Rapid thermal processing tools, which heat wafers in semiconductor plants, need 100 or 110 V AC for their auxiliary equipment. Sites supply 200, 208 or 230 V. The tool builder needs an AC power supply that steps the site voltage down. An installer bolts it to a shelf in the tool, sets it for the site and connects it with the cables shipped with it.

Service staff must be able to cut the incoming power and the output separately at the front. An overload must cut itself off. When the tool's 24 V enable signal drops, the output must go dead. The supply runs continuously in clean indoor air and must not shed particles. Once a year it is opened for cleaning and for retightening its terminals.

About 100 are needed a year. The maker is a small sheet-metal and electrical-winding shop. It has little money for dedicated tooling, and its press brake has no tools for deep, narrow boxes.

| Subject | Target or limit |
|---|---|
| Supply | 200, 208 or 230 V, 50/60 Hz, at most 10 A |
| Output | 100 or 110 V within 5% at the unit, at nominal supply; 15 A continuous; isolated from the supply |
| Insulation | 2,000 V AC for one minute between supply, output and earth |
| Surroundings | 15 to 40 °C, no forced air |
| Enable signal | 24 V, at most 0.5 A |
| Touch safety | a 12 mm finger reaches nothing live |
| Earthing | 0.1 ohm at most to any exposed metal |
| Space, plugs mated, cables not counted | 570 long, 220 deep, 220 mm high |
| Mass with cables | 25 kg at most |
| Shelf | flat; four M6 screws on 400 x 140 mm |
| Connectors | NEMA L6-15 mains plug; NEMA ML-2 output socket |
| Cost | 1,200 dollars a unit; 2,000 dollars of one-off tooling |

## Design

## What 15 A all day demands

The output is 110 V x 15 A = 1,650 VA. The worst supply is 200 V, where the input current is highest. The worst surroundings are 40 °C in still air, so every watt lost must leave without a fan. The 25 kg limit bounds the iron and copper. The depth limit decides what can stand behind what.

## Choices that set the layout

| Question | Chosen | Alternative, and why it loses |
|---|---|---|
| Conversion | isolating transformer | An autotransformer is lighter but joins output to mains. An electronic converter needs its own development, which 100 units a year at 1,200 dollars cannot carry. |
| Breakers | beside the transformer | In front of it, breakers and boots take 82 mm, the coil 131 and the handles 15: 228 mm against 220. |
| Enable contact | before the transformer | After it, the contact carries 15 A instead of 8.7 A, and the transformer stays live when the tool is disabled. |
| Core sheets | laser-cut | A die for sheets 192 mm wide would use up the tooling money. |
| Cover | two folded halves, spot-welded | One blank needs 193 mm walls on a 180 mm top. At the second bend the first wall would swing into a straight punch. |

The cage is 470 x 180 x 195 mm. The transformer stands on the left, with the breakers on the right and the contactor mostly behind their panel. All connectors are on the right end.

## Iron against kilograms

The centre leg is 64 x 66 mm, or 4,224 mm². With 204 turns on 230 V at 50 Hz, flux density is 230 / (4.44 x 50 x 204 x 0.004224) = 1.20 T. A 50 mm stack saves 3 kg but runs at 1.59 T, so each switch-on drives it deeper into saturation. A 90 mm stack adds 4.5 kg of iron and breaks the mass limit.

The primary is tapped at 177 and 185 turns for 200 and 208 V, which holds the flux at 1.20 T. The secondary has 100 turns, tapped at 91 for 100 V.

- **Primary:** 2.0 mm wire, 3.14 mm². At 8.7 A it carries 2.8 A/mm².
- **Secondary:** 2.65 mm wire, 5.5 mm². At 15 A it carries 2.7 A/mm².
- **Copper loss:** about 0.41 ohm x 8.7² + 0.17 ohm x 15² = 69 W hot. The iron adds an estimated 30 W.

## Keeping mains out of the output

The windings are 76 mm high between cheeks 90 mm apart. Tape 7 mm wide fills each end, and a 1 mm barrier runs the full 90 mm. The surface path from winding to winding is therefore 7 + 1 + 7 = 15 mm. Primary leads leave at the back and secondary leads at the front, all in PTFE insulation. On the terminal strip a spare way separates input from output.

The core bolts run in insulating sleeves. Three have insulating washers, and the fourth earths the back top angle. With only one bare bolt, bolts and angles form no shorted turn.

The output return is earthed, so an earth fault trips CB2. Each earth lead has its own stud.

## Stopping, switching and overload

CB1, rated 10 A, cuts both supply poles, with a delay for the transformer's inrush. CB2, rated 15 A, cuts the live output pole. The contactor's coil takes 0.3 A at 24 V, and a spring opens it when the signal drops. CB1's upper studs stay live when it is off, so their leads are sleeved and the studs wear boots.

## A cage that breathes

The cover has 4 mm holes on a 4.8 mm pitch, with rows 4.2 mm apart. Each hole opens 12.6 of 20.2 mm², so the field is 62% open. Air enters low and leaves through the top, but must pass round the 152 mm instruction plate, which closes most of the vents straight above the transformer. The heat test must be run with it on. Bends, screws and welds keep plain metal round them.

The chassis is 2.5 mm aluminium. This matches the 2.5 mm boss of the breakers, so the boss ends flush and the cover slides over it. Bare aluminium has no coating to shed and gives the earth studs a conducting seat. Clinched studs and tie mounts leave the underside flat for the shelf.

## Pieces, materials and processes

| Piece | Material | Process and what it asks |
|---|---|---|
| Chassis | aluminium 5052-H32, 2.5 mm | laser, four bends, brushing; corner reliefs |
| Cover halves | steel DC01, 0.8 mm | turret punch, brake, spot welds, then zinc; 14 mm laps |
| Core halves | electrical steel M400-50A, 0.5 mm | laser, stacked in alternate packets |
| Foot and top angles | steel DC01, 2 mm | laser, one bend, paint; bare earth points |
| Tube, margins, barrier, wrap | insulation winding | wound; rounded corners |
| Cheeks | aramid | laser; a slot for each lead |
| Windings | enamelled copper | layer-wound, varnished |
| Wedges, bolt sleeves | glass-epoxy laminate, glass-fibre tube | sawn |
| Instruction plate, terminal guard | flame-retardant polycarbonate | punched, flat |

Breakers, contactor, terminal strip, connectors, gland, clips and fasteners are bought. At 100 a year none is worth making.

## Building from the inside out

1. Glue the cheeks to the tube, then wind the coil and attach its leads.
2. Feed in the core sheets from both ends, wedge and bolt them, then varnish and bake.
3. Fit the terminal strip and connect the taps.
4. Press the clinch parts into the chassis. Bolt down transformer, loom post and contactor.
5. Fit the gland, outlet and control socket. Lay the looms while a driver still reaches the outlet's terminals.
6. Fit the breakers, connect the input cord and push on the boots. Test, then screw on the terminal guard.
7. Weld and plate the cover, connect its earth lead, lower it and screw it on. Mate the plugs and tie the coiled cables on top.

## Check against the brief

| Target | Verdict |
|---|---|
| Supply, 10 A | met: about 8.7 A on the 200 V tap |
| Output within 5% | met: the 110 V setting gives about 113 V open and 108 V loaded; the 100 V setting about 103 and 99 V |
| 15 A continuous at 40 °C, no forced air | to be tested: hottest spot estimated at 120 to 125 °C |
| Isolation, 2,000 V | separate windings; voltage to be tested, with the output return's earth lead off its stud |
| Enable signal | met: 0.3 A of 0.5 A |
| Overload cuts itself off | open: CB2 may hold between 15 and 18.5 A, so a thermal switch is needed |
| No particles shed | not shown: needs a particle count on a running unit |
| Yearly retightening | to be tried: the breakers bar a straight driver from the outlet's terminals, but leave about 70 mm for an offset one |
| 12 mm finger | met: vents are 4 mm, and the panel closes the breaker window |
| Earthing | to be tested |
| Space | met: 513 x 199 x 198 mm over plugs, handles and screw heads, against 570 x 220 x 220 |
| Mass | met: 22 of 25 kg with cables, of which core and copper are about 16 |
| Shelf, connectors | met: 7 mm holes on 400 x 140 mm; L6-15P and ML-2R |
| Cost | not costed, and unit and tooling must be priced before release; laser-cut sheets, bought switchgear and the absence of blanking dies or moulds serve it |

Weak spots, the first two still open:

- There is no thermal switch. CB2 may carry 18.5 A, which raises copper loss by half and takes the coil to an estimated 160 °C. Its insulation is rated for 180 °C, but G10 laminate is not, so the wedges need the heat-resistant grade G11. The coil also needs a thermal switch in series with the contactor's coil. Neither change is in the model yet.
- The secondary stands only 2 mm from the core's outer legs, with 0.5 mm of that glass tape. If the 2,000 V test fails there, the wrap must be thicker.
- The shelf screws and the taps can only be reached with the cover off.
- A breaker comes out backward, after its boots and lugs.

design.py (build123d, millimetres) builds the pieces and their assembly, and ends with product, the parts list, where each made piece names the folder of its shop programs. Its other words: bodies: what moves as one, the first standing still; joins: how the copies of a body hold; joints: a tree, each at 0 in the pose drawn; holds_by: the pair that keeps a setting, or hand, or load; stops: copies that meet at the end of a range; order: each copy with the way it comes from, and how far; show: about six seconds of the product at work; stands: false if it is held, hung or bolted down; mounted: what a wall, door or bench holds; part_of: the larger machine; in_place: wound, tied or threaded where it sits; yearly: how many are made in a year; spec: the ratings, loads, sizes and flows of such a product; turn: leaves its place by turning; harnesses: wires and cables with their ends, holds and runs, cut to length. Part 1 of 2:

FILE: design.py
"""AC supply of an RTP tool: a 1650 VA isolating transformer, two breakers and a contactor in a perforated cage."""
from itertools import pairwise
from math import asin, degrees, pi, radians, sin, tan

from build123d import *
from build123d.topology import SkipClean


# Cage; the origin is its front left corner on the floor
LENGTH, DEPTH, HEIGHT = 470, 180, 195
COVER_T = 0.8  # sheet and inside bend radius
COVER_BEND = 2 * COVER_T
COVER_PLAY, COVER_HOLE = 1, 5.5  # room for the scatter of the bends
SKIRT_Z, FLAP_Z = 1.5, 80  # lower edge of the walls
EAVE = HEIGHT - COVER_BEND
SEAM_Y, SEAM_Z = DEPTH - COVER_T, HEIGHT - COVER_T
LAP, LAP_FOLD = 14, COVER_T + COVER_BEND  # too deep to fold from one blank, so two folded halves are spot-welded on inner laps
LAP_LOW, LAP_HIGH, LAP_Y = (20, 93), 188, LAP + 1  # ends of the front's laps, left and right, and start of the top's
SPOT_IN, SPOT_X, SPOT_Y, SPOT_Z = 9, range(25, LENGTH, 60), (40, 100, 160), ((30, 80, 130, 180), (100, 140, 180))  # spot welds
NOTCH_X = LENGTH - 6  # under the flap the back ends short, to pass inside the connector wall
PERF_D, PERF_PITCH, PERF_ROW = 4, 4.8, 4.2
PERF_EDGE = 3.2  # hole centre to a cut edge; whole holes only
PERF_BEND = 5.8  # plain margin along the bends
PERF_LAND = 2.8  # plain metal round screw holes and spot welds
PERF_BAND = 12  # rows in one band of the field
WINDOW = (278, 27, 434, 134)
PLATE_SIDE, PLATE_T, PLATE_PITCH = 152, 0.5, 140

# Chassis
CHASSIS_T = 2.5  # sheet and inside bend radius
RELIEF = 2 * CHASSIS_T + 1.5
LEFT, RIGHT = COVER_T, LENGTH - COVER_T - COVER_PLAY
FRONT, BACK = COVER_T, DEPTH - COVER_T - COVER_PLAY
LIP_H, WALL_H = 17.5, 90
PANEL_X, PANEL_H = (257, 457), 191
CLEAR = {3: 3.4, 4: 4.5}
CLINCH_HOLE = {3: 4.2, 4: 5.4}
WASHER_T, SPRING_WASHER_T = {3: 0.5, 4: 0.8, 6: 1.6}, 0.5
SINK_D = 6.72
SCREW_Z, PANEL_SCREW_Z = 9.5, 131
LIP_SCREWS = [(x, SCREW_Z) for x in (23, 129, 236, 445)]
PANEL_SCREWS = [(x, PANEL_SCREW_Z) for x in (270, 445)]
END_SCREWS = [(y, SCREW_Z) for y in (24, 119)]
MOUNT_X, MOUNT_PITCH, MOUNT_HOLE = 20, (400, 140), 7  # four M6 screws into the tool's shelf, fitted while the cover is off
MOUNTS = [(MOUNT_X + i * MOUNT_PITCH[0], (DEPTH + j * MOUNT_PITCH[1]) / 2) for i in (0, 1) for j in (-1, 1)]

# Breakers: E-frame seat
POLE, POLE_SCREWS, BOSS_H = 26.2, 69.85, 56.5
POLE_X, POLE_Z = [326.5 + i * POLE for i in (-1, 0, 1)], 73
BREAKER_H, BREAKER_DEPTH, BREAKER_STUDS, BREAKER_STUD_L = 110, 60, 84, 16
BREAKER_NUT = 5  # the lug lies between two of these
BOOT_D, BOOT_L, SPOUT_D, SPOUT_L = 17, 19, 10, 22  # boots on the upper studs, which lie under open vents
BOSS_OUT, PIVOT_Y = CHASSIS_T, 6.5  # flush with the panel, so that the cover slides over it
HUB_D, LEVER_L, LEVER_W, LEVER_T, THROW = 20, 25, 8, 6, 50
PANEL_BACK = FRONT + CHASSIS_T
BREAKER_SCREWS = [(x, POLE_Z + s * POLE_SCREWS / 2) for s in (1, -1) for x in POLE_X]

# Connector wall, as (y, z)
OUTLET, OUTLET_D, OUTLET_L, OUTLET_PITCH = (40, 36), 30, 28, 46  # NEMA ML-2R flanged outlet
FLANGE_TIP, FLANGE_R, FLANGE_T = (33, 26), (9, 19), 2.5  # a diamond with rounded tips
OUTLET_TERMINAL_R = 9
OUTLET_SCREWS = [(OUTLET[0] + s * OUTLET_PITCH / 2, OUTLET[1]) for s in (-1, 1)]
PLUG_D, PLUG_L, BLADE_R, LOCK_TURN = 32, 38, 6, 25
J3, J3_SIDE, J3_IN, J3_OUT, J3_PLUG_L = (94, 36), 23, 18, 10, 14  # nine-way housing, contacts at 6.35
J3_NOSE, J3_CATCH, J3_PITCH = 20, 4, 6.35
GLAND, GLAND_D, GLAND_THREAD, GLAND_L = (142, 35), 20, 10, 26  # M20 x 1.5

# Transformer: scrapless EI 192
TONGUE, STACK, PACKETS, LAMINATION = 64, 66, 22, 0.5
LEG = TONGUE / 2
CORE_W, CORE_H, WINDOW_H = 6 * LEG, 5 * LEG, 3 * LEG
CORE_X, CORE_Y, CORE_Z = 128, 72, 84
PLATE_SCREWS = [(CORE_X + i * PLATE_PITCH / 2, (DEPTH + j * PLATE_PITCH) / 2) for j in (-1, 1) for i in (-1, 1)]
BOLT_X, BOLT_Z = (CORE_W - LEG) / 2, (CORE_H - LEG) / 2
BOLT_L, BOLT_HOLE, SLEEVE_D, SLEEVE_WALL = 85, 8.3, 8, 0.8
ANGLE_T, ANGLE_H = 2, 31  # sheet and inside bend radius; height of the foot
FOOT_W, FOOT_SLOT, FOOT_HOLE_Y, FOOT_PITCH = 25, (10, 7), 17, 136  # slots take up the scatter of the stack
TOP_W, TOP_H, TOP_Z = 32, 36, 169
CLAMPED = STACK + 2 * ANGLE_T
SLEEVE_L = CLAMPED - 1
WEDGE_W, WEDGE_T, WEDGE_TIP = 56, 2, 30  # chisel tip in degrees; sheets are added to the stack until the wedges drive tight
EYE_W, EYE_D, EYE_R = TONGUE + 1, STACK + 2 * WEDGE_T, 2
COIL_H, CHEEK_T, CHEEK_RIM = 90, 2, 0.5
MARGIN = 7  # tape that holds the end turns: 15 of creepage round each end of the barrier
WINDING_H, TUBE_H = COIL_H - 2 * MARGIN, COIL_H + 2 * CHEEK_T
# Each winding's build takes its layers, 0.13 of aramid paper between them and 1 for the taps' flat, padded lead-outs; all class H
TUBE, PRIMARY, BARRIER, SECONDARY, WRAP = 1.5, 16, 17, 29.5, 30  # outside of each layer, from the eye
PRIMARY_TURNS, PRIMARY_WIRE = 204, 2.0  # six layers of 34: 230 V, tapped at 177 and 185 for 200 and 208 V
SECONDARY_TURNS, SECONDARY_WIRE = 100, 2.65  # four layers of 25: 113 V open and 108 V at 15 A, tapped at 91 for 100 V
LEAD_D, LEAD_SLOT = 3, 4
# x and build at which each lead comes out: starts from the first layer, taps and ends from the last
PRIMARY_LEADS = {"in 0": (26, TUBE + LEAD_D / 2), **{name: (x, PRIMARY - LEAD_D / 2) for name, x in (("in 200", -26), ("in 208", -10), ("in 230", 8))}}
SECONDARY_LEADS = {"out 0": (-28, BARRIER + LEAD_D / 2), **{name: (x, SECONDARY - LEAD_D / 2) for name, x in (("out 100", -16), ("out 110", -43))}}
LEADS = PRIMARY_LEADS | SECONDARY_LEADS
TAPS = ["out 0", "out 100", "out 110", "spare", "in 200", "in 208", "in 230", "in 0"]
WAY, STRIP_W, STRIP_H, STRIP_DECK, STRIP_ROWS, STRIP_Y = 9.5, 22, 13, 6, 11, 15
STRIP_PITCH = (len(TAPS) + 1) * WAY
GUARD_L, GUARD_W, GUARD_T, GUARD_PITCH = 122, 26, 1.5, 106  # keeps a dented cover off the live taps
POST_D, POST_H = 7.1, 16  # M4 clinch standoffs; their screws, at 0.3 Nm, press the guard with 16 MPa
TOP_SEATS = [(s * pitch / 2, d) for pitch, d in ((STRIP_PITCH, CLINCH_HOLE[3]), (GUARD_PITCH, POST_D)) for s in (-1, 1)] + [(-BOLT_X, CLINCH_HOLE[4])]  # x and hole of clinch parts

# Contactor and earth studs on the floor
K1_X, K1_Y, K1_L, K1_W, K1_DECK, K1_H = 276, 128, 64, 50, 30, 48  # mostly behind the breaker panel
K1_FOOT, K1_PITCH, K1_TERMINALS, K1_TAB_Z, K1_TAB_L = 2, 68, (52, 22), 12, 8
K1_STUDS = [(K1_X, K1_Y + s * K1_PITCH / 2) for s in (-1, 1)]
FOOT_STUDS = [(CORE_X + i * FOOT_PITCH / 2, CORE_Y + j * (STACK / 2 + FOOT_HOLE_Y)) for j in (-1, 1) for i in (-1, 1)]
# each earth lead has a stud of its own: x, y and the way its lug points
EARTHED = {"cord": (402, 162, 180), "outlet": (398, 20, 90), "return": (242, 42, 90), "core": (190, 139, 0), "cover": (372, 120, 0)}
EARTH_STUDS, COVER_EARTH = [(x, y) for x, y, _ in EARTHED.values()], (420, 70)
LUG_L, LUG_T, LUG_Z = 18, 0.8, 3
EARTH_STACK = WASHER_T[4] + LUG_T + SPRING_WASHER_T
TERMINAL_H = 3

# What holds the wiring; the secondary runs along the front, the mains along the back and the 24 V pair between them
SECONDARY_Y, DROP_Y = 78, 151  # the secondary loom behind the breakers, and where it comes down behind the coil
TIES = {"drop": (208, DROP_Y), "left": (265, SECONDARY_Y), "right": (376, SECONDARY_Y),
        "control": (405, 98), "cover": (411, EARTHED["cover"][1]), "mains": (395, 136), "cord": (375, 148)}  # mounts in the floor, all along x
TIE_MOUNT, TIE_MOUNT_H, TIE_EYE = (12.7, 9.5), 7.2, (7, 4.4)  # clinched flush, so that the underside stays flat
TIE_MOUNT_TIGHT = 0.08  # its foot is this much over the hole; the undercut that the sheet flows into is left out
LOOM_POST, LOOM_POST_AF, LOOM_POST_H, LOOM_POST_THREAD = (171, DROP_Y), 7, 90, 12  # keeps that loom off the hot coil
CLIP_D, CLIP_WALL, CLIP_W, CLIP_EAR, CLIP_T, CLIP_REACH = 8, 2, 13, 10, 1.6, 12  # two cushioned P-clips on one post over the hot core
CLIP_EYE, CLIP_TURNS = (CLIP_REACH, 0, CLIP_T - CLIP_WALL - CLIP_D / 2), (0, 155)  # for the primary and the secondary loom

# Cords, and the plugs that lie with them on the cover
INPUT_CORD_D, OUTPUT_CORD_D, CONTROL_CABLE_D, CORD_SEAT = 13, 10, 5, 3
HANK_AT, HANK_R, HANK_TIES = (374, DEPTH / 2, HEIGHT), 63, (50, 160)  # middle, innermost radius, and the ties' angles, clockwise from +x
STRAP_W, STRAP_T = 4.8, 1.2
# each cord's passes through the ties, in turn: which tie, radius, and height over the cover
PASSES = {OUTPUT_CORD_D: [(i % 2, HANK_R, (56.5, 59)[i % 2] - i // 2 * OUTPUT_CORD_D) for i in range(11)],
          INPUT_CORD_D: [(1 - i % 2, HANK_R + 12, (48, 33)[i % 2] - i // 2 * INPUT_CORD_D) for i in range(4)],
          CONTROL_CABLE_D: [(0, 72, 8), (1, 77, 57), (0, 78, 11), (1, 82, 41.5)]}
TOOL_PLUG_D, TOOL_PLUG_L = 30, 44
TOOL_PLUG = (246, 28, HEIGHT + TOOL_PLUG_D / 2)
SIGNAL_PLUG_SIZE, SIGNAL_PLUG = (18, 14, 7), (267, TOOL_PLUG[1], HEIGHT + TOOL_PLUG_D)
MAINS_PLUG_D, MAINS_PLUG_L = 38, 60  # NEMA L6-15P
MAINS_PLUG = (267, 165, HEIGHT + MAINS_PLUG_D / 2)  # behind the tool plug

X, Y, Z = Vector(1, 0, 0), Vector(0, 1, 0), Vector(0, 0, 1)
UP = (Align.CENTER, Align.CENTER, Align.MIN)
DOWN = (Align.CENTER, Align.CENTER, Align.MAX)


def area(u0, v0, u1, v1):
    return Face(Wire.make_polygon([(u0, v0), (u1, v0), (u1, v1), (u0, v1)]))


def spaced(low, high, step):
    count = int((high - low) / step)
    return [(low + high) / 2 + (i - count / 2) * step for i in range(count + 1)]


class Wall:
    """A flat wall of the cage; bent tells which of its edges (u0, v0, u1, v1) run into a bend."""

    def __init__(self, box, bent=(0, 0, 0, 0), screws=(), screw_hole=COVER_HOLE, spots=(), window=None, level_rows=False):
        self.box, self.screws, self.screw_hole, self.window = box, screws, screw_hole, window
        self.lands = [(*at, screw_hole) for at in screws] + [(*at, 0) for at in spots]
        margin = [PERF_BEND - COVER_BEND if b else PERF_EDGE for b in bent]
        steps = (PERF_PITCH / 2, PERF_ROW) if level_rows else (PERF_ROW, PERF_PITCH / 2)
        us, vs = (spaced(box[k] + margin[k], box[k + 2] - margin[k + 2], steps[k]) for k in (0, 1))
        self.vents = [(u, v) for i, u in enumerate(us) for v in vs[i % 2::2] if self.has_room(u, v)]
        u0, v0, u1, v1 = box
        lanes = [row - PERF_ROW / 2 for row in (vs if level_rows else us)[PERF_BAND::PERF_BAND]]
        if level_rows:
            self.bands = [(u0, a, u1, b) for a, b in pairwise([v0, *lanes, v1])]
        else:
            self.bands = [(a, v0, b, v1) for a, b in pairwise([u0, *lanes, u1])]

    def has_room(self, u, v):
        if self.window and all(self.window[k] - PERF_EDGE < c < self.window[k + 2] + PERF_EDGE for k, c in enumerate((u, v))):
            return False
        return all(abs(complex(u - a, v - b)) > (PERF_D + d) / 2 + PERF_LAND for a, b, d in self.lands)

    def sheet(self):
        with BuildSketch() as blank:
            add(area(*self.box))
            if self.window:
                add(area(*self.window), mode=Mode.SUBTRACT)
            for at in self.screws:
                with Locations(at):
                    Circle(self.screw_hole / 2, mode=Mode.SUBTRACT)
        strips = []
        for band in self.bands:
            for face in (blank.sketch & area(*band)).faces():
                box = face.bounding_box()
                holes = [Wire.make_circle(PERF_D / 2, Plane((u, v))) for u, v in self.vents if box.min.X < u < box.max.X and box.min.Y < v < box.max.Y]
                strips.append(Solid.extrude(Face(face.outer_wire(), face.inner_wires() + holes), (0, 0, COVER_T)))
        return joined(*strips)


def joined(first, *others):
    with SkipClean():
        return first.fuse(*others, glue=True)


LEFT_SPOTS, RIGHT_SPOTS = ([(SPOT_IN, z) for z in heights] + [(y, HEIGHT - SPOT_IN) for y in SPOT_Y] for heights in SPOT_Z)
TOP_WALL = Wall((LAP_FOLD, COVER_BEND, LENGTH - LAP_FOLD, DEPTH - LAP_FOLD), (1, 1, 1, 1), PLATE_SCREWS, PERF_D)
FRONT_WALL = Wall((LAP_FOLD, SKIRT_Z, LENGTH - LAP_FOLD, EAVE), (1, 0, 1, 1), LIP_SCREWS + PANEL_SCREWS, window=WINDOW)
END_WALL = Wall((COVER_T, SKIRT_Z, DEPTH - COVER_BEND, SEAM_Z), (0, 0, 1, 0), END_SCREWS, spots=LEFT_SPOTS, level_rows=True)
RIGHT_WALL = Wall((COVER_T, FLAP_Z, DEPTH - COVER_BEND, SEAM_Z), (0, 0, 1, 0), spots=RIGHT_SPOTS, level_rows=True)
BACK_WALL = Wall((COVER_BEND, SKIRT_Z, LENGTH - COVER_BEND, SEAM_Z), (1, 0, 1, 0), [*LIP_SCREWS, COVER_EARTH],
                 spots=[(x, HEIGHT - SPOT_IN) for x in SPOT_X], window=(NOTCH_X, 0, LENGTH, FLAP_Z))


def fold(start, end, first, second, lap=False):
    """A bend about the line from start to end, between walls that look toward first and second; the second may be only a lap."""
    start, end = Vector(start), Vector(end)
    with BuildPart() as bend:
        with BuildSketch(Plane((start + end) / 2, first, first.cross(second))):
            Circle(COVER_BEND)
            Circle(COVER_T, mode=Mode.SUBTRACT)
            Rectangle(COVER_BEND, COVER_BEND, align=Align.MIN, mode=Mode.INTERSECT)
            if lap:
                add(area(COVER_BEND - LAP, COVER_T, 0, COVER_BEND))
        extrude(amount=(end - start).length / 2, both=True)
    return bend.part


def make_cover():
    """Top and front, folded from one blank, with laps at both ends and behind."""
    left, front, right, rear = TOP_WALL.box
    laps = [fold((left, rear, EAVE), (right, rear, EAVE), Z, Y, lap=True)]
    for x, low, side in zip((left, right), LAP_LOW, (-X, X)):
        laps += [fold((x, front, low), (x, front, LAP_HIGH), -Y, side, lap=True), fold((x, LAP_Y, EAVE), (x, rear, EAVE), Z, side, lap=True)]
    edge = fold((left, front, EAVE), (right, front, EAVE), Z, -Y)
    return joined(edge, Pos(Z=SEAM_Z) * TOP_WALL.sheet(), Plane.XZ.offset(-COVER_T) * FRONT_WALL.sheet(), *laps)


def make_cover_back():
    """Back, left end and the flap over the connector wall, folded from one blank."""
    left, _, right, _ = BACK_WALL.box
    y = DEPTH - COVER_BEND
    edges = [fold((x, y, low), (x, y, SEAM_Z), Y, side) for x, low, side in ((left, SKIRT_Z, -X), (right, FLAP_Z, X))]
    return joined(*edges, Plane.XZ.offset(-DEPTH) * BACK_WALL.sheet(), Plane.YZ * END_WALL.sheet(), Plane.YZ.offset(LENGTH - COVER_T) * RIGHT_WALL.sheet())


def make_instruction_plate():
    with BuildPart() as plate:
        with BuildSketch():
            RectangleRounded(PLATE_SIDE, PLATE_SIDE, 2)
            with GridLocations(PLATE_PITCH, PLATE_PITCH, 2, 2):
                Circle(CLEAR[3] / 2, mode=Mode.SUBTRACT)
        extrude(amount=PLATE_T)
    return plate.part


def channel(low, high, low_h, high_h):
    t = CHASSIS_T
    with BuildSketch() as section:
        Polygon((low, low_h), (low, 0), (high, 0), (high, high_h), (high - t, high_h), (high - t, t), (low + t, t), (low + t, low_h), align=None)
        fillet(section.vertices().group_by(Axis.Y)[1], t)
        fillet(section.vertices().group_by(Axis.Y)[0], 2 * t)
    return section.sketch


def make_chassis():
    t = CHASSIS_T
    lengthwise, across = channel(LEFT, RIGHT, LIP_H, WALL_H), channel(FRONT, BACK, LIP_H, LIP_H)
    with BuildPart() as chassis:
        # floor, left lip and connector wall
        with BuildSketch(Plane.XZ.offset(-BACK)):
            add(lengthwise)
        extrude(amount=BACK - FRONT)
        # front and back lips between corner reliefs
        with Locations([((LEFT + RIGHT) / 2, y) for y in (FRONT, BACK)]):
            Box(RIGHT - LEFT - 2 * RELIEF, 2 * RELIEF, t, align=UP, mode=Mode.SUBTRACT)
        with BuildSketch(Plane.YZ.offset(LEFT + RELIEF + t)):
            add(across)
        extrude(amount=RIGHT - LEFT - 2 * (RELIEF + t))
        # connector cut-outs
        with BuildSketch(Plane.YZ.offset(RIGHT - t)):
            for places, d in (([OUTLET], OUTLET_D + 1), (OUTLET_SCREWS, CLINCH_HOLE[3]), ([GLAND], GLAND_D + 0.5)):
                with Locations(places):
                    Circle(d / 2)
            with Locations(J3):
                Rectangle(J3_SIDE + 0.3, J3_SIDE + 0.3)
        extrude(amount=t, mode=Mode.SUBTRACT)
        # breaker panel
        with BuildSketch(Plane.XZ.offset(-PANEL_BACK)) as panel:
            with Locations((PANEL_X[0], LIP_H)):
                Rectangle(PANEL_X[1] - PANEL_X[0], PANEL_H - LIP_H, align=Align.MIN)
            fillet(panel.vertices().group_by(Axis.Y)[-1], 2)
            with Locations((POLE_X[1], POLE_Z)):
                Rectangle(3 * POLE + 0.6, BOSS_H + 1, mode=Mode.SUBTRACT)
            with Locations(PANEL_SCREWS):
                Circle(CLINCH_HOLE[4] / 2, mode=Mode.SUBTRACT)
        extrude(amount=t)
        with Locations(Plane.XZ.offset(-FRONT)), Locations(BREAKER_SCREWS):
            CounterSinkHole(CLEAR[3] / 2, SINK_D / 2, t, 90)
        # seats of clinch nuts, studs and tie mounts, and mounting holes
        for plane, places in ((Plane.XZ.offset(-FRONT), LIP_SCREWS), (Plane.XZ.offset(-BACK), LIP_SCREWS), (Plane.YZ.offset(LEFT), END_SCREWS)):
            with Locations(plane), Locations(places):
                Hole(CLINCH_HOLE[4] / 2, t)
        for places, d in ((FOOT_STUDS, 6), ([*K1_STUDS, *EARTH_STUDS, LOOM_POST], 4), (MOUNTS, MOUNT_HOLE)):
            with Locations(places):
                Hole(d / 2, t)
        with Locations(*TIES.values()):
            Box(*TIE_MOUNT, t, align=UP, mode=Mode.SUBTRACT)
    return chassis.part


def make_core_half():
    """The E and I laminations that go into the coil from one end, in alternate packets; two halves interleave."""
    packet = STACK / PACKETS
    with BuildSketch() as e_sheet:
        with Locations((0, -LEG / 2)):
            Rectangle(CORE_W, CORE_H - LEG)
        with GridLocations(TONGUE + LEG, 0, 2, 1):
            Rectangle(LEG, WINDOW_H, mode=Mode.SUBTRACT)
    with BuildPart() as core:
        with Locations((0, 0, -BOLT_Z)):
            Box(CORE_W, STACK, LEG)
        with BuildSketch(*[Plane.XZ.offset(i * packet - STACK / 2) for i in range(0, PACKETS, 2)]):
            add(e_sheet.sketch)
        extrude(amount=packet)
        with Locations(Plane.XZ), Locations((-BOLT_X, -BOLT_Z), (BOLT_X, -BOLT_Z)):
            Hole(BOLT_HOLE / 2)
    return core.part


def coil_ring(inner, outer):
    with BuildSketch() as band:
        for build, mode in ((outer, Mode.ADD), (inner, Mode.SUBTRACT)):
            RectangleRounded(EYE_W + 2 * build, EYE_D + 2 * build, EYE_R + build, mode=mode)
    return band.sketch


def coil_layer(inner, outer, height=COIL_H):
    band = coil_ring(inner, outer)
    with BuildPart() as layer:
        extrude(band, height / 2, both=True)
    return layer.part


def make_coil_tube():
    return coil_layer(0, TUBE, TUBE_H)


def make_primary():
    return coil_layer(TUBE, PRIMARY, WINDING_H)


def make_barrier():
    return coil_layer(PRIMARY, BARRIER)


def make_secondary():
    return coil_layer(BARRIER, SECONDARY, WINDING_H)


def make_coil_wrap():
    return coil_layer(SECONDARY, WRAP)


def lead_exit(name):
    """Where a lead leaves its layer: the primary's behind, the secondary's in front or on the front left corner."""
    (x, build), side = LEADS[name], 1 if name in PRIMARY_LEADS else -1
    straight, radius = max(x, EYE_R - EYE_W / 2), side * (EYE_R + build)
    return Pos(straight, side * (EYE_D / 2 - EYE_R)) * Rot(Z=degrees(asin((straight - x) / radius))) * Pos(Y=radius)


def margin_tape(inner, outer, leads):
    band = coil_ring(inner, outer)
    with BuildPart() as tape:
        extrude(band, MARGIN)
        with Locations([lead_exit(name) for name in leads]):
            Box(LEAD_SLOT, LEAD_SLOT, MARGIN, align=UP, mode=Mode.SUBTRACT)  # the tape is cut away beside each lead
    return tape.part


def make_primary_margin():
    return margin_tape(TUBE, PRIMARY, PRIMARY_LEADS)


def make_secondary_margin():
    return margin_tape(BARRIER, SECONDARY, SECONDARY_LEADS)


def make_coil_cheek():
    band = coil_ring(TUBE + 0.15, WRAP + CHEEK_RIM)
    with BuildPart() as cheek:
        with BuildSketch():
            add(band)
            # a slot for each lead across all layers of its winding, open to the eye or to the rim
            for leads, side, inner, outer in ((PRIMARY_LEADS, 1, 0, PRIMARY), (SECONDARY_LEADS, -1, BARRIER, LEG)):
                with Locations([(x, side * (EYE_D + inner + outer) / 2) for x, _ in leads.values()]):
                    SlotOverall(outer - inner + 2, LEAD_SLOT, rotation=90, mode=Mode.SUBTRACT)
        extrude(amount=CHEEK_T)
    return cheek.part


def make_wedge():
    tip = WEDGE_T / tan(radians(WEDGE_TIP))
    with BuildPart() as wedge:
        with BuildSketch(Plane.YZ):
            Polygon((-TUBE_H / 2, 0), (TUBE_H / 2, 0), (TUBE_H / 2, WEDGE_T), (tip - TUBE_H / 2, WEDGE_T), align=None)
        extrude(amount=WEDGE_W / 2, both=True)
    return wedge.part


def angle(width, height, bolt_z):
    """A steel angle along x with its heel at the origin, flat leg toward +y, and the core bolts' holes in the upright leg."""
    with BuildPart() as bar:
        with BuildSketch(Plane.YZ) as section:
            Polygon((0, 0), (width, 0), (width, ANGLE_T), (ANGLE_T, ANGLE_T), (ANGLE_T, height), (0, height), align=None)
            for corner, radius in ((0, 2 * ANGLE_T), (ANGLE_T, ANGLE_T)):
                fillet(section.vertices().sort_by_distance((corner, corner, 0))[0], radius)
        extrude(amount=CORE_W / 2, both=True)
        fillet(bar.edges().filter_by(Axis.Z).group_by(Axis.Y)[-1] + bar.edges().filter_by(Axis.Y).group_by(Axis.Z)[-1], 2)
        with Locations(Plane.XZ), Locations((-BOLT_X, bolt_z), (BOLT_X, bolt_z)):
            Hole(BOLT_HOLE / 2)
    return bar.part


def make_foot_angle():
    blank = angle(FOOT_W, ANGLE_H, CORE_Z - BOLT_Z - CHASSIS_T)
    with BuildPart() as foot:
        add(blank)
        with BuildSketch(), Locations((0, FOOT_HOLE_Y)), GridLocations(FOOT_PITCH, 0, 2, 1):
            SlotOverall(*FOOT_SLOT, rotation=90)
        extrude(amount=ANGLE_T, mode=Mode.SUBTRACT)
    return foot.part


def make_top_angle():
    blank = angle(TOP_W, TOP_H, TOP_Z - CORE_Z - BOLT_Z)
    with BuildPart() as top:
        add(blank)
        for x, d in TOP_SEATS:
            with Locations((x, STRIP_Y)):
                Hole(d / 2)
    return top.part


def make_terminal_guard():
    with BuildPart() as guard:
        with BuildSketch():
            RectangleRounded(GUARD_L, GUARD_W, 3)
            with GridLocations(GUARD_PITCH, 0, 2, 1):
                Circle(CLEAR[4] / 2, mode=Mode.SUBTRACT)
        extrude(amount=GUARD_T)
    return guard.part


# Bought units

def make_breaker(poles):
    """E-frame breaker; the origin is on the back of the panel."""
    xs = [(i - (poles - 1) / 2) * POLE for i in range(poles)]
    with BuildPart() as breaker:
        with BuildSketch(Plane.XZ):
            Rectangle(poles * POLE - 0.2, BREAKER_H)
        extrude(amount=-BREAKER_DEPTH)
        with BuildSketch(Plane.XZ), GridLocations(POLE, 0, poles, 1):
            RectangleRounded(POLE - 0.3, BOSS_H, 0.6)
        extrude(amount=BOSS_OUT)
        with BuildSketch(Plane.XZ.offset(BOSS_OUT)), GridLocations(POLE, 0, poles, 1):
            SlotOverall(52, 19, rotation=90)
            SlotOverall(42, 13, rotation=90, mode=Mode.SUBTRACT)
            with Locations((11.2, 0)):
                Circle(1.2)
        extrude(amount=-0.8, mode=Mode.SUBTRACT)
        # handle slots, whose ends are the stops
        with BuildSketch(*[Plane.YZ.offset(x) for x in xs]), Locations((PIVOT_Y, 0)):
            Circle(HUB_D / 2 + 0.1)
            for turn in (-THROW / 2, THROW / 2):
                Rectangle(LEVER_L, LEVER_T, rotation=turn, align=(Align.MAX, Align.CENTER))
        extrude(amount=LEVER_W / 2 + 0.1, both=True, mode=Mode.SUBTRACT)
        with Locations(Plane.XZ), GridLocations(POLE, POLE_SCREWS, poles, 2):
            Hole(3 / 2, 7)
        with Locations(Plane.XZ.offset(-BREAKER_DEPTH)), GridLocations(POLE, BREAKER_STUDS, poles, 2):
            Cylinder(3, BREAKER_STUD_L, align=DOWN)
        with BuildSketch(*[Plane.XZ.offset(-BREAKER_DEPTH - y) for y in (0, BREAKER_NUT + LUG_T)]), GridLocations(POLE, BREAKER_STUDS, poles, 2):
            RegularPolygon(5, 6, major_radius=False)
        extrude(amount=-BREAKER_NUT)
    return breaker.part


def make_stud_boot():
    """A soft cap that grips the stud's end and covers its nuts; the spout takes the lug's barrel and points down."""
    spout = Plane((0, 0, BREAKER_NUT + LUG_Z), z_dir=Y)
    with BuildPart() as boot:
        Cylinder(BOOT_D / 2, BOOT_L, align=UP)
        fillet(boot.edges().group_by(Axis.Z)[-1], 4)
        with Locations(spout):
            Cylinder(SPOUT_D / 2, SPOUT_L, align=UP)
            Cylinder(3.5, SPOUT_L, align=UP, mode=Mode.SUBTRACT)
        Cylinder(7, 2 * BREAKER_NUT + 1, align=UP, mode=Mode.SUBTRACT)
        Cylinder(2.8, BREAKER_STUD_L + 1, align=UP, mode=Mode.SUBTRACT)
    return boot.part


def make_handle(poles):
    with BuildPart() as handle:
        with BuildSketch(*[Plane.YZ.offset((i - (poles - 1) / 2) * POLE) for i in range(poles)]):
            Circle(HUB_D / 2)
            with Locations((-LEVER_L / 2, 0)):
                SlotOverall(LEVER_L, LEVER_T)
        extrude(amount=LEVER_W / 2, both=True)
        if poles > 1:
            with Locations((0, LEVER_T / 2 - LEVER_L)):
                Cylinder(1.5, (poles - 1) * POLE, rotation=(0, 90, 0))  # handle tie
    return handle.part


def terminal_screw(d, head_d):
    """A unit's own slotted screw, standing on its contact with room for a lug under the head."""
    with BuildPart() as screw:
        Cylinder(d / 2, LUG_T, align=UP)
        with Locations((0, 0, TERMINAL_H)):
            Cylinder(head_d / 2, TERMINAL_H - LUG_T, align=DOWN)
            Box(1, head_d, 1, align=DOWN, mode=Mode.SUBTRACT)
    return screw.part


def make_contactor():
    screw = terminal_screw(4, 8)
    with BuildPart() as contactor:
        with BuildSketch():
            RectangleRounded(30, K1_PITCH + 14, 4)
            with GridLocations(0, K1_PITCH, 1, 2):
                Circle(CLEAR[4] / 2, mode=Mode.SUBTRACT)
        extrude(amount=K1_FOOT)
        Box(K1_L, K1_W, K1_DECK, align=UP)
        Box(40, K1_W, K1_H, align=UP)
        Box(K1_L, 2, K1_DECK + 6, align=UP)
        with Locations((0, 0, K1_DECK)), GridLocations(*K1_TERMINALS, 2, 2):
            add(screw)
        with Locations((K1_L / 2, 0, K1_TAB_Z)), GridLocations(0, K1_TERMINALS[1], 1, 2):
            Box(2 * K1_TAB_L, 6.3, 0.8)  # coil tabs
    return contactor.part


def make_terminal_strip():
    screw = terminal_screw(3.5, 6.8)
    with BuildPart() as strip:
        with BuildSketch():
            RectangleRounded(STRIP_PITCH + WAY, STRIP_W, 2)
            with GridLocations(STRIP_PITCH, 0, 2, 1):
                Circle(CLEAR[3] / 2, mode=Mode.SUBTRACT)
        extrude(amount=STRIP_DECK)
        with GridLocations(WAY, 0, len(TAPS) + 1, 1):
            Box(1.5, STRIP_W, STRIP_H, align=UP)
        with Locations((0, 0, STRIP_DECK)), GridLocations(WAY, STRIP_ROWS, len(TAPS), 2):
            add(screw)
    return strip.part


def blades(play, hook_turn, stem_turn):
    """The three curved, hooked blades of a locking plug; with play, their ways in the outlet."""
    with BuildPart() as blade:
        for top, turn in ((0, stem_turn), (-7, hook_turn)):
            with BuildSketch(Plane.XZ), Locations((BLADE_R, top)):
                Rectangle(1.2 + play, 11 + top + play, align=(Align.CENTER, Align.MAX))
            revolve(revolution_arc=turn)
    return [place * blade.part for place in PolarLocations(0, 3)]  # the earth blade is keyed; drawn like the others


def make_outlet():
    entries = [Pos(Z=FLANGE_T) * Rot(Z=-LOCK_TURN - 1) * way for way in blades(0.1, 52, 52)]
    locked = [Pos(Z=FLANGE_T) * way for way in blades(0.1, 50, 30)]
    screw = Rot(X=180) * terminal_screw(3.5, 6.8)
    with BuildPart() as outlet:
        with BuildSketch() as flange:
            with BuildLine():
                Polyline((-FLANGE_TIP[0], 0), (0, -FLANGE_TIP[1]), (FLANGE_TIP[0], 0), (0, FLANGE_TIP[1]), close=True)
            make_face()
            for axis, radius in zip((Axis.X, Axis.Y), FLANGE_R):
                tips = flange.vertices().sort_by(axis)
                fillet([tips[0], tips[-1]], radius)
        extrude(amount=FLANGE_T)
        fillet(outlet.edges().group_by(Axis.Z)[-1], 0.6)
        Cylinder(OUTLET_D / 2, OUTLET_L, align=DOWN)
        with Locations((0, 0, -OUTLET_L)), PolarLocations(OUTLET_TERMINAL_R, 3, 90):
            add(screw)
        with GridLocations(OUTLET_PITCH, 0, 2, 1):
            Hole(CLEAR[3] / 2)
        add(entries, mode=Mode.SUBTRACT)
        add(locked, mode=Mode.SUBTRACT)
    return outlet.part


def make_output_plug():
    contacts = blades(0, 50, 30)
    with BuildPart() as plug:
        Cylinder(PLUG_D / 2, PLUG_L, align=UP)
        fillet(plug.edges().group_by(Axis.Z)[-1], 3)
        with PolarLocations(PLUG_D / 2, 60, 3):
            Box(0.6, 0.6, PLUG_L, rotation=(0, 0, 45), align=UP, mode=Mode.SUBTRACT)  # grip
        with BuildSketch(Plane.XY.offset(PLUG_L)):
            RegularPolygon(8.5, 8)
        extrude(amount=-CORD_SEAT, mode=Mode.SUBTRACT)
        add(contacts)
    return plug.part


def make_control_socket():
    half = J3_SIDE / 2
    with BuildPart() as socket:
        with Locations((0, 0, J3_OUT)):
            Box(J3_SIDE, J3_SIDE, J3_OUT + J3_IN, align=DOWN)
        chamfer(socket.edges().group_by(Axis.Z)[0], 0.8)  # lead-in
        with BuildSketch(Plane.YZ):  # flanges, and barbs that snap behind the wall
            Rectangle(J3_SIDE + 4, 2, align=(Align.CENTER, Align.MIN))
            Polygon((-half - 0.7, -CHASSIS_T), (-half, -9), (half, -9), (half + 0.7, -CHASSIS_T), align=None)
        extrude(amount=half - 2, both=True)
        with BuildSketch(Plane.XZ):  # ramps for the plug's latches
            Polygon((-half - 0.8, J3_OUT - J3_CATCH), (half + 0.8, J3_OUT - J3_CATCH), (half, J3_OUT), (-half, J3_OUT), align=None)
        extrude(amount=4, both=True)
        Box(J3_NOSE + 0.2, J3_NOSE + 0.2, J3_OUT, align=UP, mode=Mode.SUBTRACT)
        with Locations((0, 0, -J3_IN)), GridLocations(J3_PITCH, J3_PITCH, 3, 3):
            Hole(2.2, CORD_SEAT)
    return socket.part


def make_control_plug():
    half = J3_SIDE / 2
    with BuildPart() as plug:
        Box(J3_SIDE, J3_SIDE, J3_PLUG_L, align=UP)
        Box(J3_NOSE, J3_NOSE, J3_OUT - 0.5, align=DOWN)
        with BuildSketch(Plane.XZ):  # latch arms
            with Locations((half, 0)):
                Polygon((0, 8), (1, 8), (1, -J3_CATCH), (0.1, -J3_CATCH), (1, -J3_CATCH - 3), (2.2, -J3_CATCH - 3), (2.2, 10), (0, 10), align=None)
            mirror(about=Plane.YZ)
        extrude(amount=6, both=True)
        with GridLocations(2 * (half + 2.2), 5.4, 2, 2):
            Box(0.8, 4.2, 10, align=UP, mode=Mode.SUBTRACT)  # leaves three ribs on each arm
        with Locations((0, 0, J3_PLUG_L)), GridLocations(J3_PITCH, J3_PITCH, 3, 3):
            Hole(2.6, CORD_SEAT)
    return plug.part


def make_gland():
    with BuildPart() as gland:
        Cylinder(11, GLAND_L, align=UP)
        fillet(gland.edges().group_by(Axis.Z)[-1], 4)
        for z, height in ((0, 4), (9, 10)):
            with BuildSketch(Plane.XY.offset(z)):
                RegularPolygon(12, 6, major_radius=False)
            extrude(amount=height)
        Cylinder(GLAND_D / 2, GLAND_THREAD, align=DOWN)
        Hole(INPUT_CORD_D / 2)
    return gland.part


def make_tool_plug():
    """Circular connector: coupling ring, socket insert, back shell and cord clamp."""
    with BuildPart() as plug:
        Cylinder(TOOL_PLUG_D / 2, 25, align=UP)
        fillet(plug.edges().group_by(Axis.Z)[0], 3)
        with PolarLocations(TOOL_PLUG_D / 2, 12, 15):
            Cylinder(1, 25, align=UP, mode=Mode.SUBTRACT)
        Cylinder(13, TOOL_PLUG_L - 8, align=UP)
        fillet(plug.edges().group_by(Axis.Z)[-1], 4)
        with Locations((0, 0, TOOL_PLUG_L)):
            Cylinder(8, 8, align=DOWN)
            Box(8, 26, 8, align=DOWN)
        # this is the live side: its socket contacts lie deep in the bores of an insulating insert
        with BuildSketch():
            Circle(11)
            Circle(8.5, mode=Mode.SUBTRACT)
            with PolarLocations(5, 3):
                Circle(1.5)
        extrude(amount=10, mode=Mode.SUBTRACT)
    return plug.part


def make_signal_plug():
    length, _, height = SIGNAL_PLUG_SIZE
    with BuildPart() as plug:
        Box(*SIGNAL_PLUG_SIZE, align=UP)
        fillet(plug.edges().filter_by(Axis.X), 1.5)
        with Locations(Plane.YZ.offset(-length / 2)), Locations((0, height / 2)), GridLocations(J3_PITCH, 0, 2, 1):
            Hole(2.2, 8)
    return plug.part


def make_mains_plug():
    with BuildPart() as plug:
        with BuildSketch(*[Plane.XZ.rotated((0, 0, 120 * i)) for i in range(3)]), Locations((8.5, 0)):
            Rectangle(1.6, 15, align=(Align.CENTER, Align.MAX))  # blades without their hooks and earth key
        revolve(revolution_arc=50)
        Cylinder(MAINS_PLUG_D / 2, MAINS_PLUG_L, align=UP)
        fillet(plug.edges().group_by(Axis.Z)[-1], 6)
    return plug.part


# Standard parts

def make_pan_screw(d, length):
    head_d, head_h = {3: (5.6, 2.4), 4: (8, 3.1)}[d]
    with BuildPart() as screw:
        Cylinder(head_d / 2, head_h, align=UP)
        fillet(screw.edges().group_by(Axis.Z)[-1], 0.55 * head_h)
        Cylinder(d / 2, length, align=DOWN)
        with Locations((0, 0, head_h)), PolarLocations(0, 2, 0, 180):
            Box(d, d / 4, d / 2.5, align=DOWN, mode=Mode.SUBTRACT)
    return screw.part


def make_breaker_screw():
    with BuildPart() as screw:
        Cone(1.5, 3.36, 1.86, align=DOWN)
        Cylinder(1.5, 8, align=DOWN)
        with BuildSketch():
            RegularPolygon(1, 6, major_radius=False)
        extrude(amount=-1.3, mode=Mode.SUBTRACT)
    return screw.part


def make_core_bolt():
    with BuildPart() as bolt:
        with BuildSketch():
            RegularPolygon(5, 6, major_radius=False)
        extrude(amount=4)
        Cylinder(3, BOLT_L, align=DOWN)
    return bolt.part


def make_nut(d):
    flats, height = {3: (5.5, 2.4), 4: (7, 3.2), 6: (10, 5.2), GLAND_D: (26, 6)}[d]
    with BuildPart() as nut:
        with BuildSketch():
            RegularPolygon(flats / 2, 6, major_radius=False)
        extrude(amount=height)
        Hole(d / 2)
    return nut.part


def make_lock_nut(d):
    collar_d, height = {4: (6.6, 5), 6: (9.4, 7)}[d]
    hexagon = make_nut(d)
    with BuildPart() as nut:
        Cylinder(collar_d / 2, height, align=UP)
        chamfer(nut.edges().group_by(Axis.Z)[-1], 0.6)
        add(hexagon)
        Hole(d / 2)
    return nut.part


def ring(bore, outside, height):
    with BuildPart() as tube:
        Cylinder(outside / 2, height, align=UP)
        Hole(bore / 2)
    return tube.part


def make_washer(d, thickness=None):
    return ring(*{3: (3.2, 7), 4: (4.3, 9), 6: (6.4, 12)}[d], thickness or WASHER_T[d])


def make_bolt_sleeve():
    return ring(SLEEVE_D - 2 * SLEEVE_WALL, SLEEVE_D, SLEEVE_L)


def make_clinch_nut(d):
    body_d, body_h = {3: (6.3, 1.5), 4: (7.9, 2)}[d]
    with BuildPart() as nut:
        Cylinder(body_d / 2, body_h, align=UP)
        Cylinder(CLINCH_HOLE[d] / 2, 0.9, align=DOWN)
        Hole(d / 2)
    return nut.part


def make_stud(d, length):
    with BuildPart() as stud:
        Cylinder(d / 2, length, align=UP)
        chamfer(stud.edges().group_by(Axis.Z)[-1], 0.5)
    return stud.part


def make_weld_stud():
    shank = make_stud(4, 10)
    with BuildPart() as stud:
        Cylinder(5, 1.2, align=DOWN)
        add(shank)
    return stud.part


def make_earth_lug():
    with BuildPart() as lug:
        Cylinder(4.5, LUG_T, align=UP)
        Box(LUG_L, 4, LUG_T, align=(Align.MIN, Align.CENTER, Align.MIN))
        with Locations(Plane.YZ.offset(LUG_L)), Locations((0, LUG_Z)):
            Cylinder(2.7, 9, align=DOWN)
        Hole(4.3 / 2)
    return lug.part


def make_tie_mount():
    with BuildPart() as mount:
        Box(*TIE_MOUNT, CHASSIS_T + TIE_MOUNT_H, align=UP)
        fillet(mount.edges().group_by(Axis.Z)[-1], 1.5)
        Box(*[side + TIE_MOUNT_TIGHT for side in TIE_MOUNT], CHASSIS_T, align=UP)
        with Locations((0, 0, CHASSIS_T)):
            Box(TIE_EYE[0], TIE_MOUNT[1], TIE_EYE[1], align=UP, mode=Mode.SUBTRACT)
    return mount.part


def make_loom_post():
    with BuildPart() as post:
        with BuildSketch():
            RegularPolygon(LOOM_POST_AF / 2, 6, major_radius=False, rotation=30)
        extrude(amount=LOOM_POST_H)
        chamfer(post.edges().group_by(Axis.Z)[-1], 0.5)
        with Locations((0, 0, 0), (0, 0, LOOM_POST_H)):
            Hole(4 / 2, LOOM_POST_THREAD)
    return post.part


def make_loom_clip():
    """P-clip with its ears on z = 0 and its loop hanging beside them; band and cushion are one solid."""
    with BuildPart() as clip:
        with BuildSketch():
            Circle(CLIP_EAR / 2)
            Rectangle(CLIP_REACH, CLIP_EAR, align=(Align.MIN, Align.CENTER))
            Circle(CLEAR[4] / 2, mode=Mode.SUBTRACT)
        extrude(amount=CLIP_T)
        with Locations(facing(CLIP_EYE, Y)):
            Cylinder(CLIP_D / 2 + CLIP_WALL, CLIP_W)
            Cylinder(CLIP_D / 2, CLIP_W, mode=Mode.SUBTRACT)
        ends = clip.edges().group_by(Axis.Y)
        fillet(ends[0] + ends[-1], 0.8)
    return clip.part


def make_hank_tie(number):
    """A cable tie drawn tight round the turns of cord, with its head on top; the origin is the hank's middle."""
    turns = [(d, radius, z) for d, passes in PASSES.items() for tie, radius, z in passes if tie == number]
    with BuildPart() as strap:
        for grow, mode in ((STRAP_T, Mode.ADD), (0, Mode.SUBTRACT)):
            with BuildSketch(Plane.XZ):
                for d, *at in turns:
                    with Locations(tuple(at)):
                        Circle(d / 2 + grow)
                make_hull()
            extrude(amount=STRAP_W / 2, both=True, mode=mode)
        with Locations((HANK_R, 0, strap.part.bounding_box().max.Z - STRAP_T)):
            Box(8, 8, 5.5, align=UP)
        fillet(strap.edges().group_by(Axis.Z)[-1], 1)
    return strap.part


def facing(point, way):
    return Plane(point, z_dir=way).location


def on_wall(at, out=0):
    return Plane.YZ.location * Pos(*at, RIGHT + out)


CB1_X, CB2_X = (POLE_X[0] + POLE_X[1]) / 2, POLE_X[2]
STRIP_AT = Vector(CORE_X, CORE_Y - CLAMPED / 2 + STRIP_Y, TOP_Z)
EARTH_POINTS = {**{name: Pos(x, y, CHASSIS_T) * Rot(Z=turn) for name, (x, y, turn) in EARTHED.items()},
                "on cover": Plane((COVER_EARTH[0], SEAM_Y, COVER_EARTH[1]), -X, -Y).location, "on core": Pos(STRIP_AT + BOLT_X * X) * Rot(Z=90)}
CLIP_POST = Pos(CORE_X + GUARD_PITCH / 2, CORE_Y + CLAMPED / 2 - STRIP_Y, TOP_Z - ANGLE_T)  # in the back angle's seat for a guard post
CLIPS = [CLIP_POST * Pos(Z=POST_H + i * CLIP_T) * Rot(Z=turn) for i, turn in enumerate(CLIP_TURNS)]

if __name__ == "__main__":
    core = Pos(CORE_X, CORE_Y, CORE_Z)
    bolts = [core * facing((x, -CLAMPED / 2, z), Y) for z in (-BOLT_Z, BOLT_Z) for x in (-BOLT_X, BOLT_X)]
    seats = [(facing((x, 0, z), -Y), 0) for x, z in LIP_SCREWS + PANEL_SCREWS]
    seats += [(facing((0, y, z), -X), 0) for y, z in END_SCREWS]
    seats += [(facing((x, DEPTH, z), Y), DEPTH - COVER_T - BACK) for x, z in LIP_SCREWS]
    strip_seats = [Pos(STRIP_AT + s * STRIP_PITCH / 2 * X) for s in (-1, 1)]
    posts = [Pos(STRIP_AT + (s * GUARD_PITCH / 2, 0, -ANGLE_T)) for s in (-1, 1)]
    over = Rot(X=180)
    core_half, cheek, wedge, foot, top = make_core_half(), make_coil_cheek(), make_wedge(), make_foot_angle(), make_top_angle()
    washer, nut = ({d: make(d) for d in (3, 4, 6)} for make in (make_washer, make_nut))
    spring_washer = make_washer(4, SPRING_WASHER_T)
    margins = [core * Pos(Z=z) for z in (-COIL_H / 2, WINDING_H / 2)]
    assembly = Compound(children=[
        Location() * make_chassis(),  # Chassis-1
        Location() * make_cover(),  # Cover-1
        Location() * make_cover_back(),  # Cover back-1

        *[at * Pos(Z=-PANEL_BACK - play) * over * make_clinch_nut(4) for at, play in seats],  # Cover clinch nut
        *[at * washer[4] for at, _ in seats],  # Cover washer
        *[at * Pos(Z=WASHER_T[4]) * make_pan_screw(4, 8) for at, _ in seats],  # Cover screw
        Pos(CORE_X, DEPTH / 2, HEIGHT) * make_instruction_plate(),  # Instruction plate-1
        *[Pos(*at, HEIGHT + PLATE_T) * washer[3] for at in TOP_WALL.screws],  # Plate washer
        *[Pos(*at, HEIGHT - COVER_T) * over * washer[3] for at in TOP_WALL.screws],  # Plate lock washer
        *[Pos(*at, HEIGHT + PLATE_T + WASHER_T[3]) * make_pan_screw(3, 6) for at in TOP_WALL.screws],  # Plate screw
        *[Pos(*at, HEIGHT - COVER_T - WASHER_T[3]) * over * nut[3] for at in TOP_WALL.screws],  # Plate nut
        *[core * turn * core_half for turn in (Rot(), over)],  # Core half
        core * make_coil_tube(),  # Coil tube-1
        *[core * Pos(Z=z) * cheek for z in (-TUBE_H / 2, COIL_H / 2)],  # Coil cheek
        *[at * make_primary_margin() for at in margins],  # Primary margin
        core * make_primary(),  # Primary-1
        core * make_barrier(),  # Barrier-1
        *[at * make_secondary_margin() for at in margins],  # Secondary margin
        core * make_secondary(),  # Secondary-1
        core * make_coil_wrap(),  # Coil wrap-1
        *[core * Rot(Z=a) * Pos(Y=-STACK / 2) * Rot(X=90) * wedge for a in (0, 180)],  # Wedge
        *[Pos(CORE_X, CORE_Y, CHASSIS_T) * Rot(Z=a) * Pos(Y=STACK / 2) * foot for a in (180, 0)],  # Foot angle
        *[Pos(CORE_X, CORE_Y, TOP_Z) * Rot(Z=a) * Pos(Y=CLAMPED / 2) * over * top for a in (180, 0)],  # Top angle
        *[at * Pos(Z=(CLAMPED - SLEEVE_L) / 2) * make_bolt_sleeve() for at in bolts],  # Bolt sleeve
        *[at * Pos(Z=CLAMPED) * washer[6] for at in bolts[:-1]],  # Insulating washer
        bolts[-1] * Pos(Z=CLAMPED) * washer[6],  # Bonding washer-1
        *[at * Pos(Z=z) * washer[6] for z in (-WASHER_T[6], CLAMPED + WASHER_T[6]) for at in bolts],  # Core washer
        *[at * Pos(Z=-WASHER_T[6]) * over * make_core_bolt() for at in bolts],  # Core bolt
        *[at * Pos(Z=CLAMPED + 2 * WASHER_T[6]) * nut[6] for at in bolts],  # Core nut
        Pos(STRIP_AT) * make_terminal_strip(),  # Terminal strip-1
        *[at * Pos(Z=-ANGLE_T) * over * make_clinch_nut(3) for at in strip_seats],  # Strip clinch nut
        *[at * Pos(Z=STRIP_DECK) * washer[3] for at in strip_seats],  # Strip washer
        *[at * Pos(Z=STRIP_DECK + WASHER_T[3]) * make_pan_screw(3, 10) for at in strip_seats],  # Strip screw
        *[at * ring(4, POST_D, POST_H) for at in posts],  # Guard post
        Pos(STRIP_AT + (POST_H - ANGLE_T) * Z) * make_terminal_guard(),  # Terminal guard-1
        *[at * Pos(Z=POST_H + GUARD_T) * spring_washer for at in posts],  # Guard washer
        *[at * Pos(Z=POST_H + GUARD_T + SPRING_WASHER_T) * make_pan_screw(4, 8) for at in posts],  # Guard screw
        CLIP_POST * ring(4, POST_D, POST_H),  # Clip post-1
        *[at * make_loom_clip() for at in CLIPS],  # Loom clip
        CLIPS[-1] * Pos(Z=CLIP_T) * spring_washer,  # Clip washer-1
        CLIPS[-1] * Pos(Z=CLIP_T + SPRING_WASHER_T) * make_pan_screw(4, 8),  # Clip screw-1
        *[Pos(*at) * make_tie_mount() for at in TIES.values()],  # Tie mount
        Pos(*LOOM_POST) * make_stud(4, 12),  # Post stud-1
        Pos(*LOOM_POST, CHASSIS_T) * make_loom_post(),  # Loom post-1
        *[Pos(*at) * make_stud(6, 16) for at in FOOT_STUDS],  # Foot stud
        *[Pos(*at, CHASSIS_T + ANGLE_T) * washer[6] for at in FOOT_STUDS],  # Foot washer
        *[Pos(*at, CHASSIS_T + ANGLE_T + WASHER_T[6]) * make_lock_nut(6) for at in FOOT_STUDS],  # Foot nut
        Pos(CB1_X, PANEL_BACK, POLE_Z) * make_breaker(2),  # Input breaker-1
        Pos(CB1_X, PANEL_BACK + PIVOT_Y, POLE_Z) * Rot(X=THROW / 2) * make_handle(2),  # Input handle-1
        Pos(CB2_X, PANEL_BACK, POLE_Z) * make_breaker(1),  # Output breaker-1
        Pos(CB2_X, PANEL_BACK + PIVOT_Y, POLE_Z) * Rot(X=THROW / 2) * make_handle(1),  # Output handle-1
        *[facing((x, FRONT, z), -Y) * make_breaker_screw() for x, z in BREAKER_SCREWS],  # Breaker screw
        *[Pos(x, PANEL_BACK + BREAKER_DEPTH, POLE_Z + BREAKER_STUDS / 2) * Rot(X=-90) * make_stud_boot() for x in POLE_X],  # Stud boot
        Pos(K1_X, K1_Y, CHASSIS_T) * make_contactor(),  # Contactor-1
        *[Pos(*at) * make_stud(4, 12) for at in K1_STUDS],  # Contactor stud
        *[Pos(*at, CHASSIS_T + K1_FOOT) * washer[4] for at in K1_STUDS],  # Contactor washer
        *[Pos(*at, CHASSIS_T + K1_FOOT + WASHER_T[4]) * make_lock_nut(4) for at in K1_STUDS],  # Contactor nut
        *[Pos(*at) * make_stud(4, 12) for at in EARTH_STUDS],  # Earth stud
        *[at * washer[4] for at in EARTH_POINTS.values()],  # Earth washer
        *[at * Pos(Z=WASHER_T[4]) * make_earth_lug() for at in EARTH_POINTS.values()],  # Earth lug
        *[at * Pos(Z=WASHER_T[4] + LUG_T) * spring_washer for at in EARTH_POINTS.values()],  # Earth lock washer
        *[at * Pos(Z=EARTH_STACK) * nut[4] for name, at in EARTH_POINTS.items() if name != "on core"],  # Earth nut
        EARTH_POINTS["on cover"] * Pos(Z=-COVER_T) * make_weld_stud(),  # Cover earth stud-1
        EARTH_POINTS["on core"] * Pos(Z=EARTH_STACK) * make_pan_screw(4, 6),  # Core earth screw-1
        EARTH_POINTS["on core"] * Pos(Z=-ANGLE_T) * over * make_clinch_nut(4),  # Earth clinch nut-1
        on_wall(OUTLET) * make_outlet(),  # Outlet-1
        *[on_wall(at, -CHASSIS_T) * over * make_clinch_nut(3) for at in OUTLET_SCREWS],  # Outlet clinch nut
        *[on_wall(at, FLANGE_T) * washer[3] for at in OUTLET_SCREWS],  # Outlet washer
        *[on_wall(at, FLANGE_T + WASHER_T[3]) * make_pan_screw(3, 8) for at in OUTLET_SCREWS],  # Outlet screw
        on_wall(OUTLET) * Pos(Z=FLANGE_T) * make_output_plug(),  # Output plug-1
        on_wall(J3) * make_control_socket(),  # Control socket-1
        on_wall(J3, J3_OUT) * make_control_plug(),  # Control plug-1
        on_wall(GLAND) * make_gland(),  # Gland-1
        on_wall(GLAND, -CHASSIS_T) * over * make_nut(GLAND_D),  # Gland nut-1
        Pos(TOOL_PLUG) * Rot(Y=90) * make_tool_plug(),  # Tool plug-1
        Pos(SIGNAL_PLUG) * make_signal_plug(),  # Signal plug-1
        Pos(MAINS_PLUG) * Rot(X=90) * make_mains_plug(),  # Mains plug-1
        Pos(HANK_AT) * Rot(Z=-HANK_TIES[0]) * make_hank_tie(0),  # Right hank tie-1
        Pos(HANK_AT) * Rot(Z=-HANK_TIES[1]) * make_hank_tie(1),  # Left hank tie-1
    ])


# Wiring
# Coil leads are 200 C PTFE wire, the other leads 125 C cross-linked wire; the ties inside are 150 C ETFE; each terminal takes one wire
PRIMARY_AMPS, SECONDARY_AMPS, COIL_AMPS = 10, 15, 0.3
MAINS_WIRE, OUTPUT_WIRE, CONTROL_WIRE = "AWG14 600 V", "AWG12 600 V", "AWG18 600 V blue"
EARTH_WIRE = f"{OUTPUT_WIRE} green-yellow"
LOOM_D, PAIR_D, EARTH_D = 8, 5.6, 4  # across two power wires, the 24 V pair and an earth lead
TAP_NETS = {name: name.replace(" ", "_").upper() for name in LEADS} | {"out 0": "N"}
J3_WAYS = {"4": -J3_PITCH, "6": J3_PITCH}  # the two that carry contacts
CORD_EASE = 1.004  # a cord is cut this much longer than the curve it lies in
HANK_STRAPS = ["Right hank tie-1", "Left hank tie-1"]
BREAKERS_IN = "Breaker screw-6"


def plain(data):
    if isinstance(data, dict):
        return {key: plain(value) for key, value in data.items()}
    if isinstance(data, (list, tuple, Vector)):
        return [plain(value) for value in data]
    return round(data, 3) + 0 if isinstance(data, float) else data


def end(on, by, at, out, **more):
    return {"on": on, "by": by, "at": Vector(at), "out": out, **more}


def node(at, along, **more):
    return {"at": Vector(at), "along": along, **more}


def run(*via, **more):
    return {"via": via, **more}


def tap(name, side):
    """A narrow ring lug on the strip's front (-1) or back (1) row."""
    at = STRIP_AT + ((TAPS.index(name) - (len(TAPS) - 1) / 2) * WAY, side * STRIP_ROWS / 2, STRIP_DECK)
    return end("Terminal strip-1", "ring M3.5", at, side * Y, row=Z)


def breaker_stud(pole, level, out):
    """A ring lug between the nuts of a pole's upper, line (1) or lower, load (-1) stud."""
    at = (POLE_X[pole], PANEL_BACK + BREAKER_DEPTH + BREAKER_NUT, POLE_Z + level * BREAKER_STUDS / 2)
    return end(f"{'Output' if pole == 2 else 'Input'} breaker-1", "ring M6", at, out, row=Y, after=BREAKERS_IN)


def k1(side, pole):
    """A ring lug on the contactor's line (1) or load (-1) side."""
    at = (K1_X + side * K1_TERMINALS[0] / 2, K1_Y + pole * K1_TERMINALS[1] / 2, CHASSIS_T + K1_DECK)
    return end("Contactor-1", "ring M4", at, side * X, row=Z)


def k1_coil(pole):
    return end("Contactor-1", "spade 6.3", (K1_X + K1_L / 2 + K1_TAB_L, K1_Y + pole * K1_TERMINALS[1] / 2, CHASSIS_T + K1_TAB_Z), X)
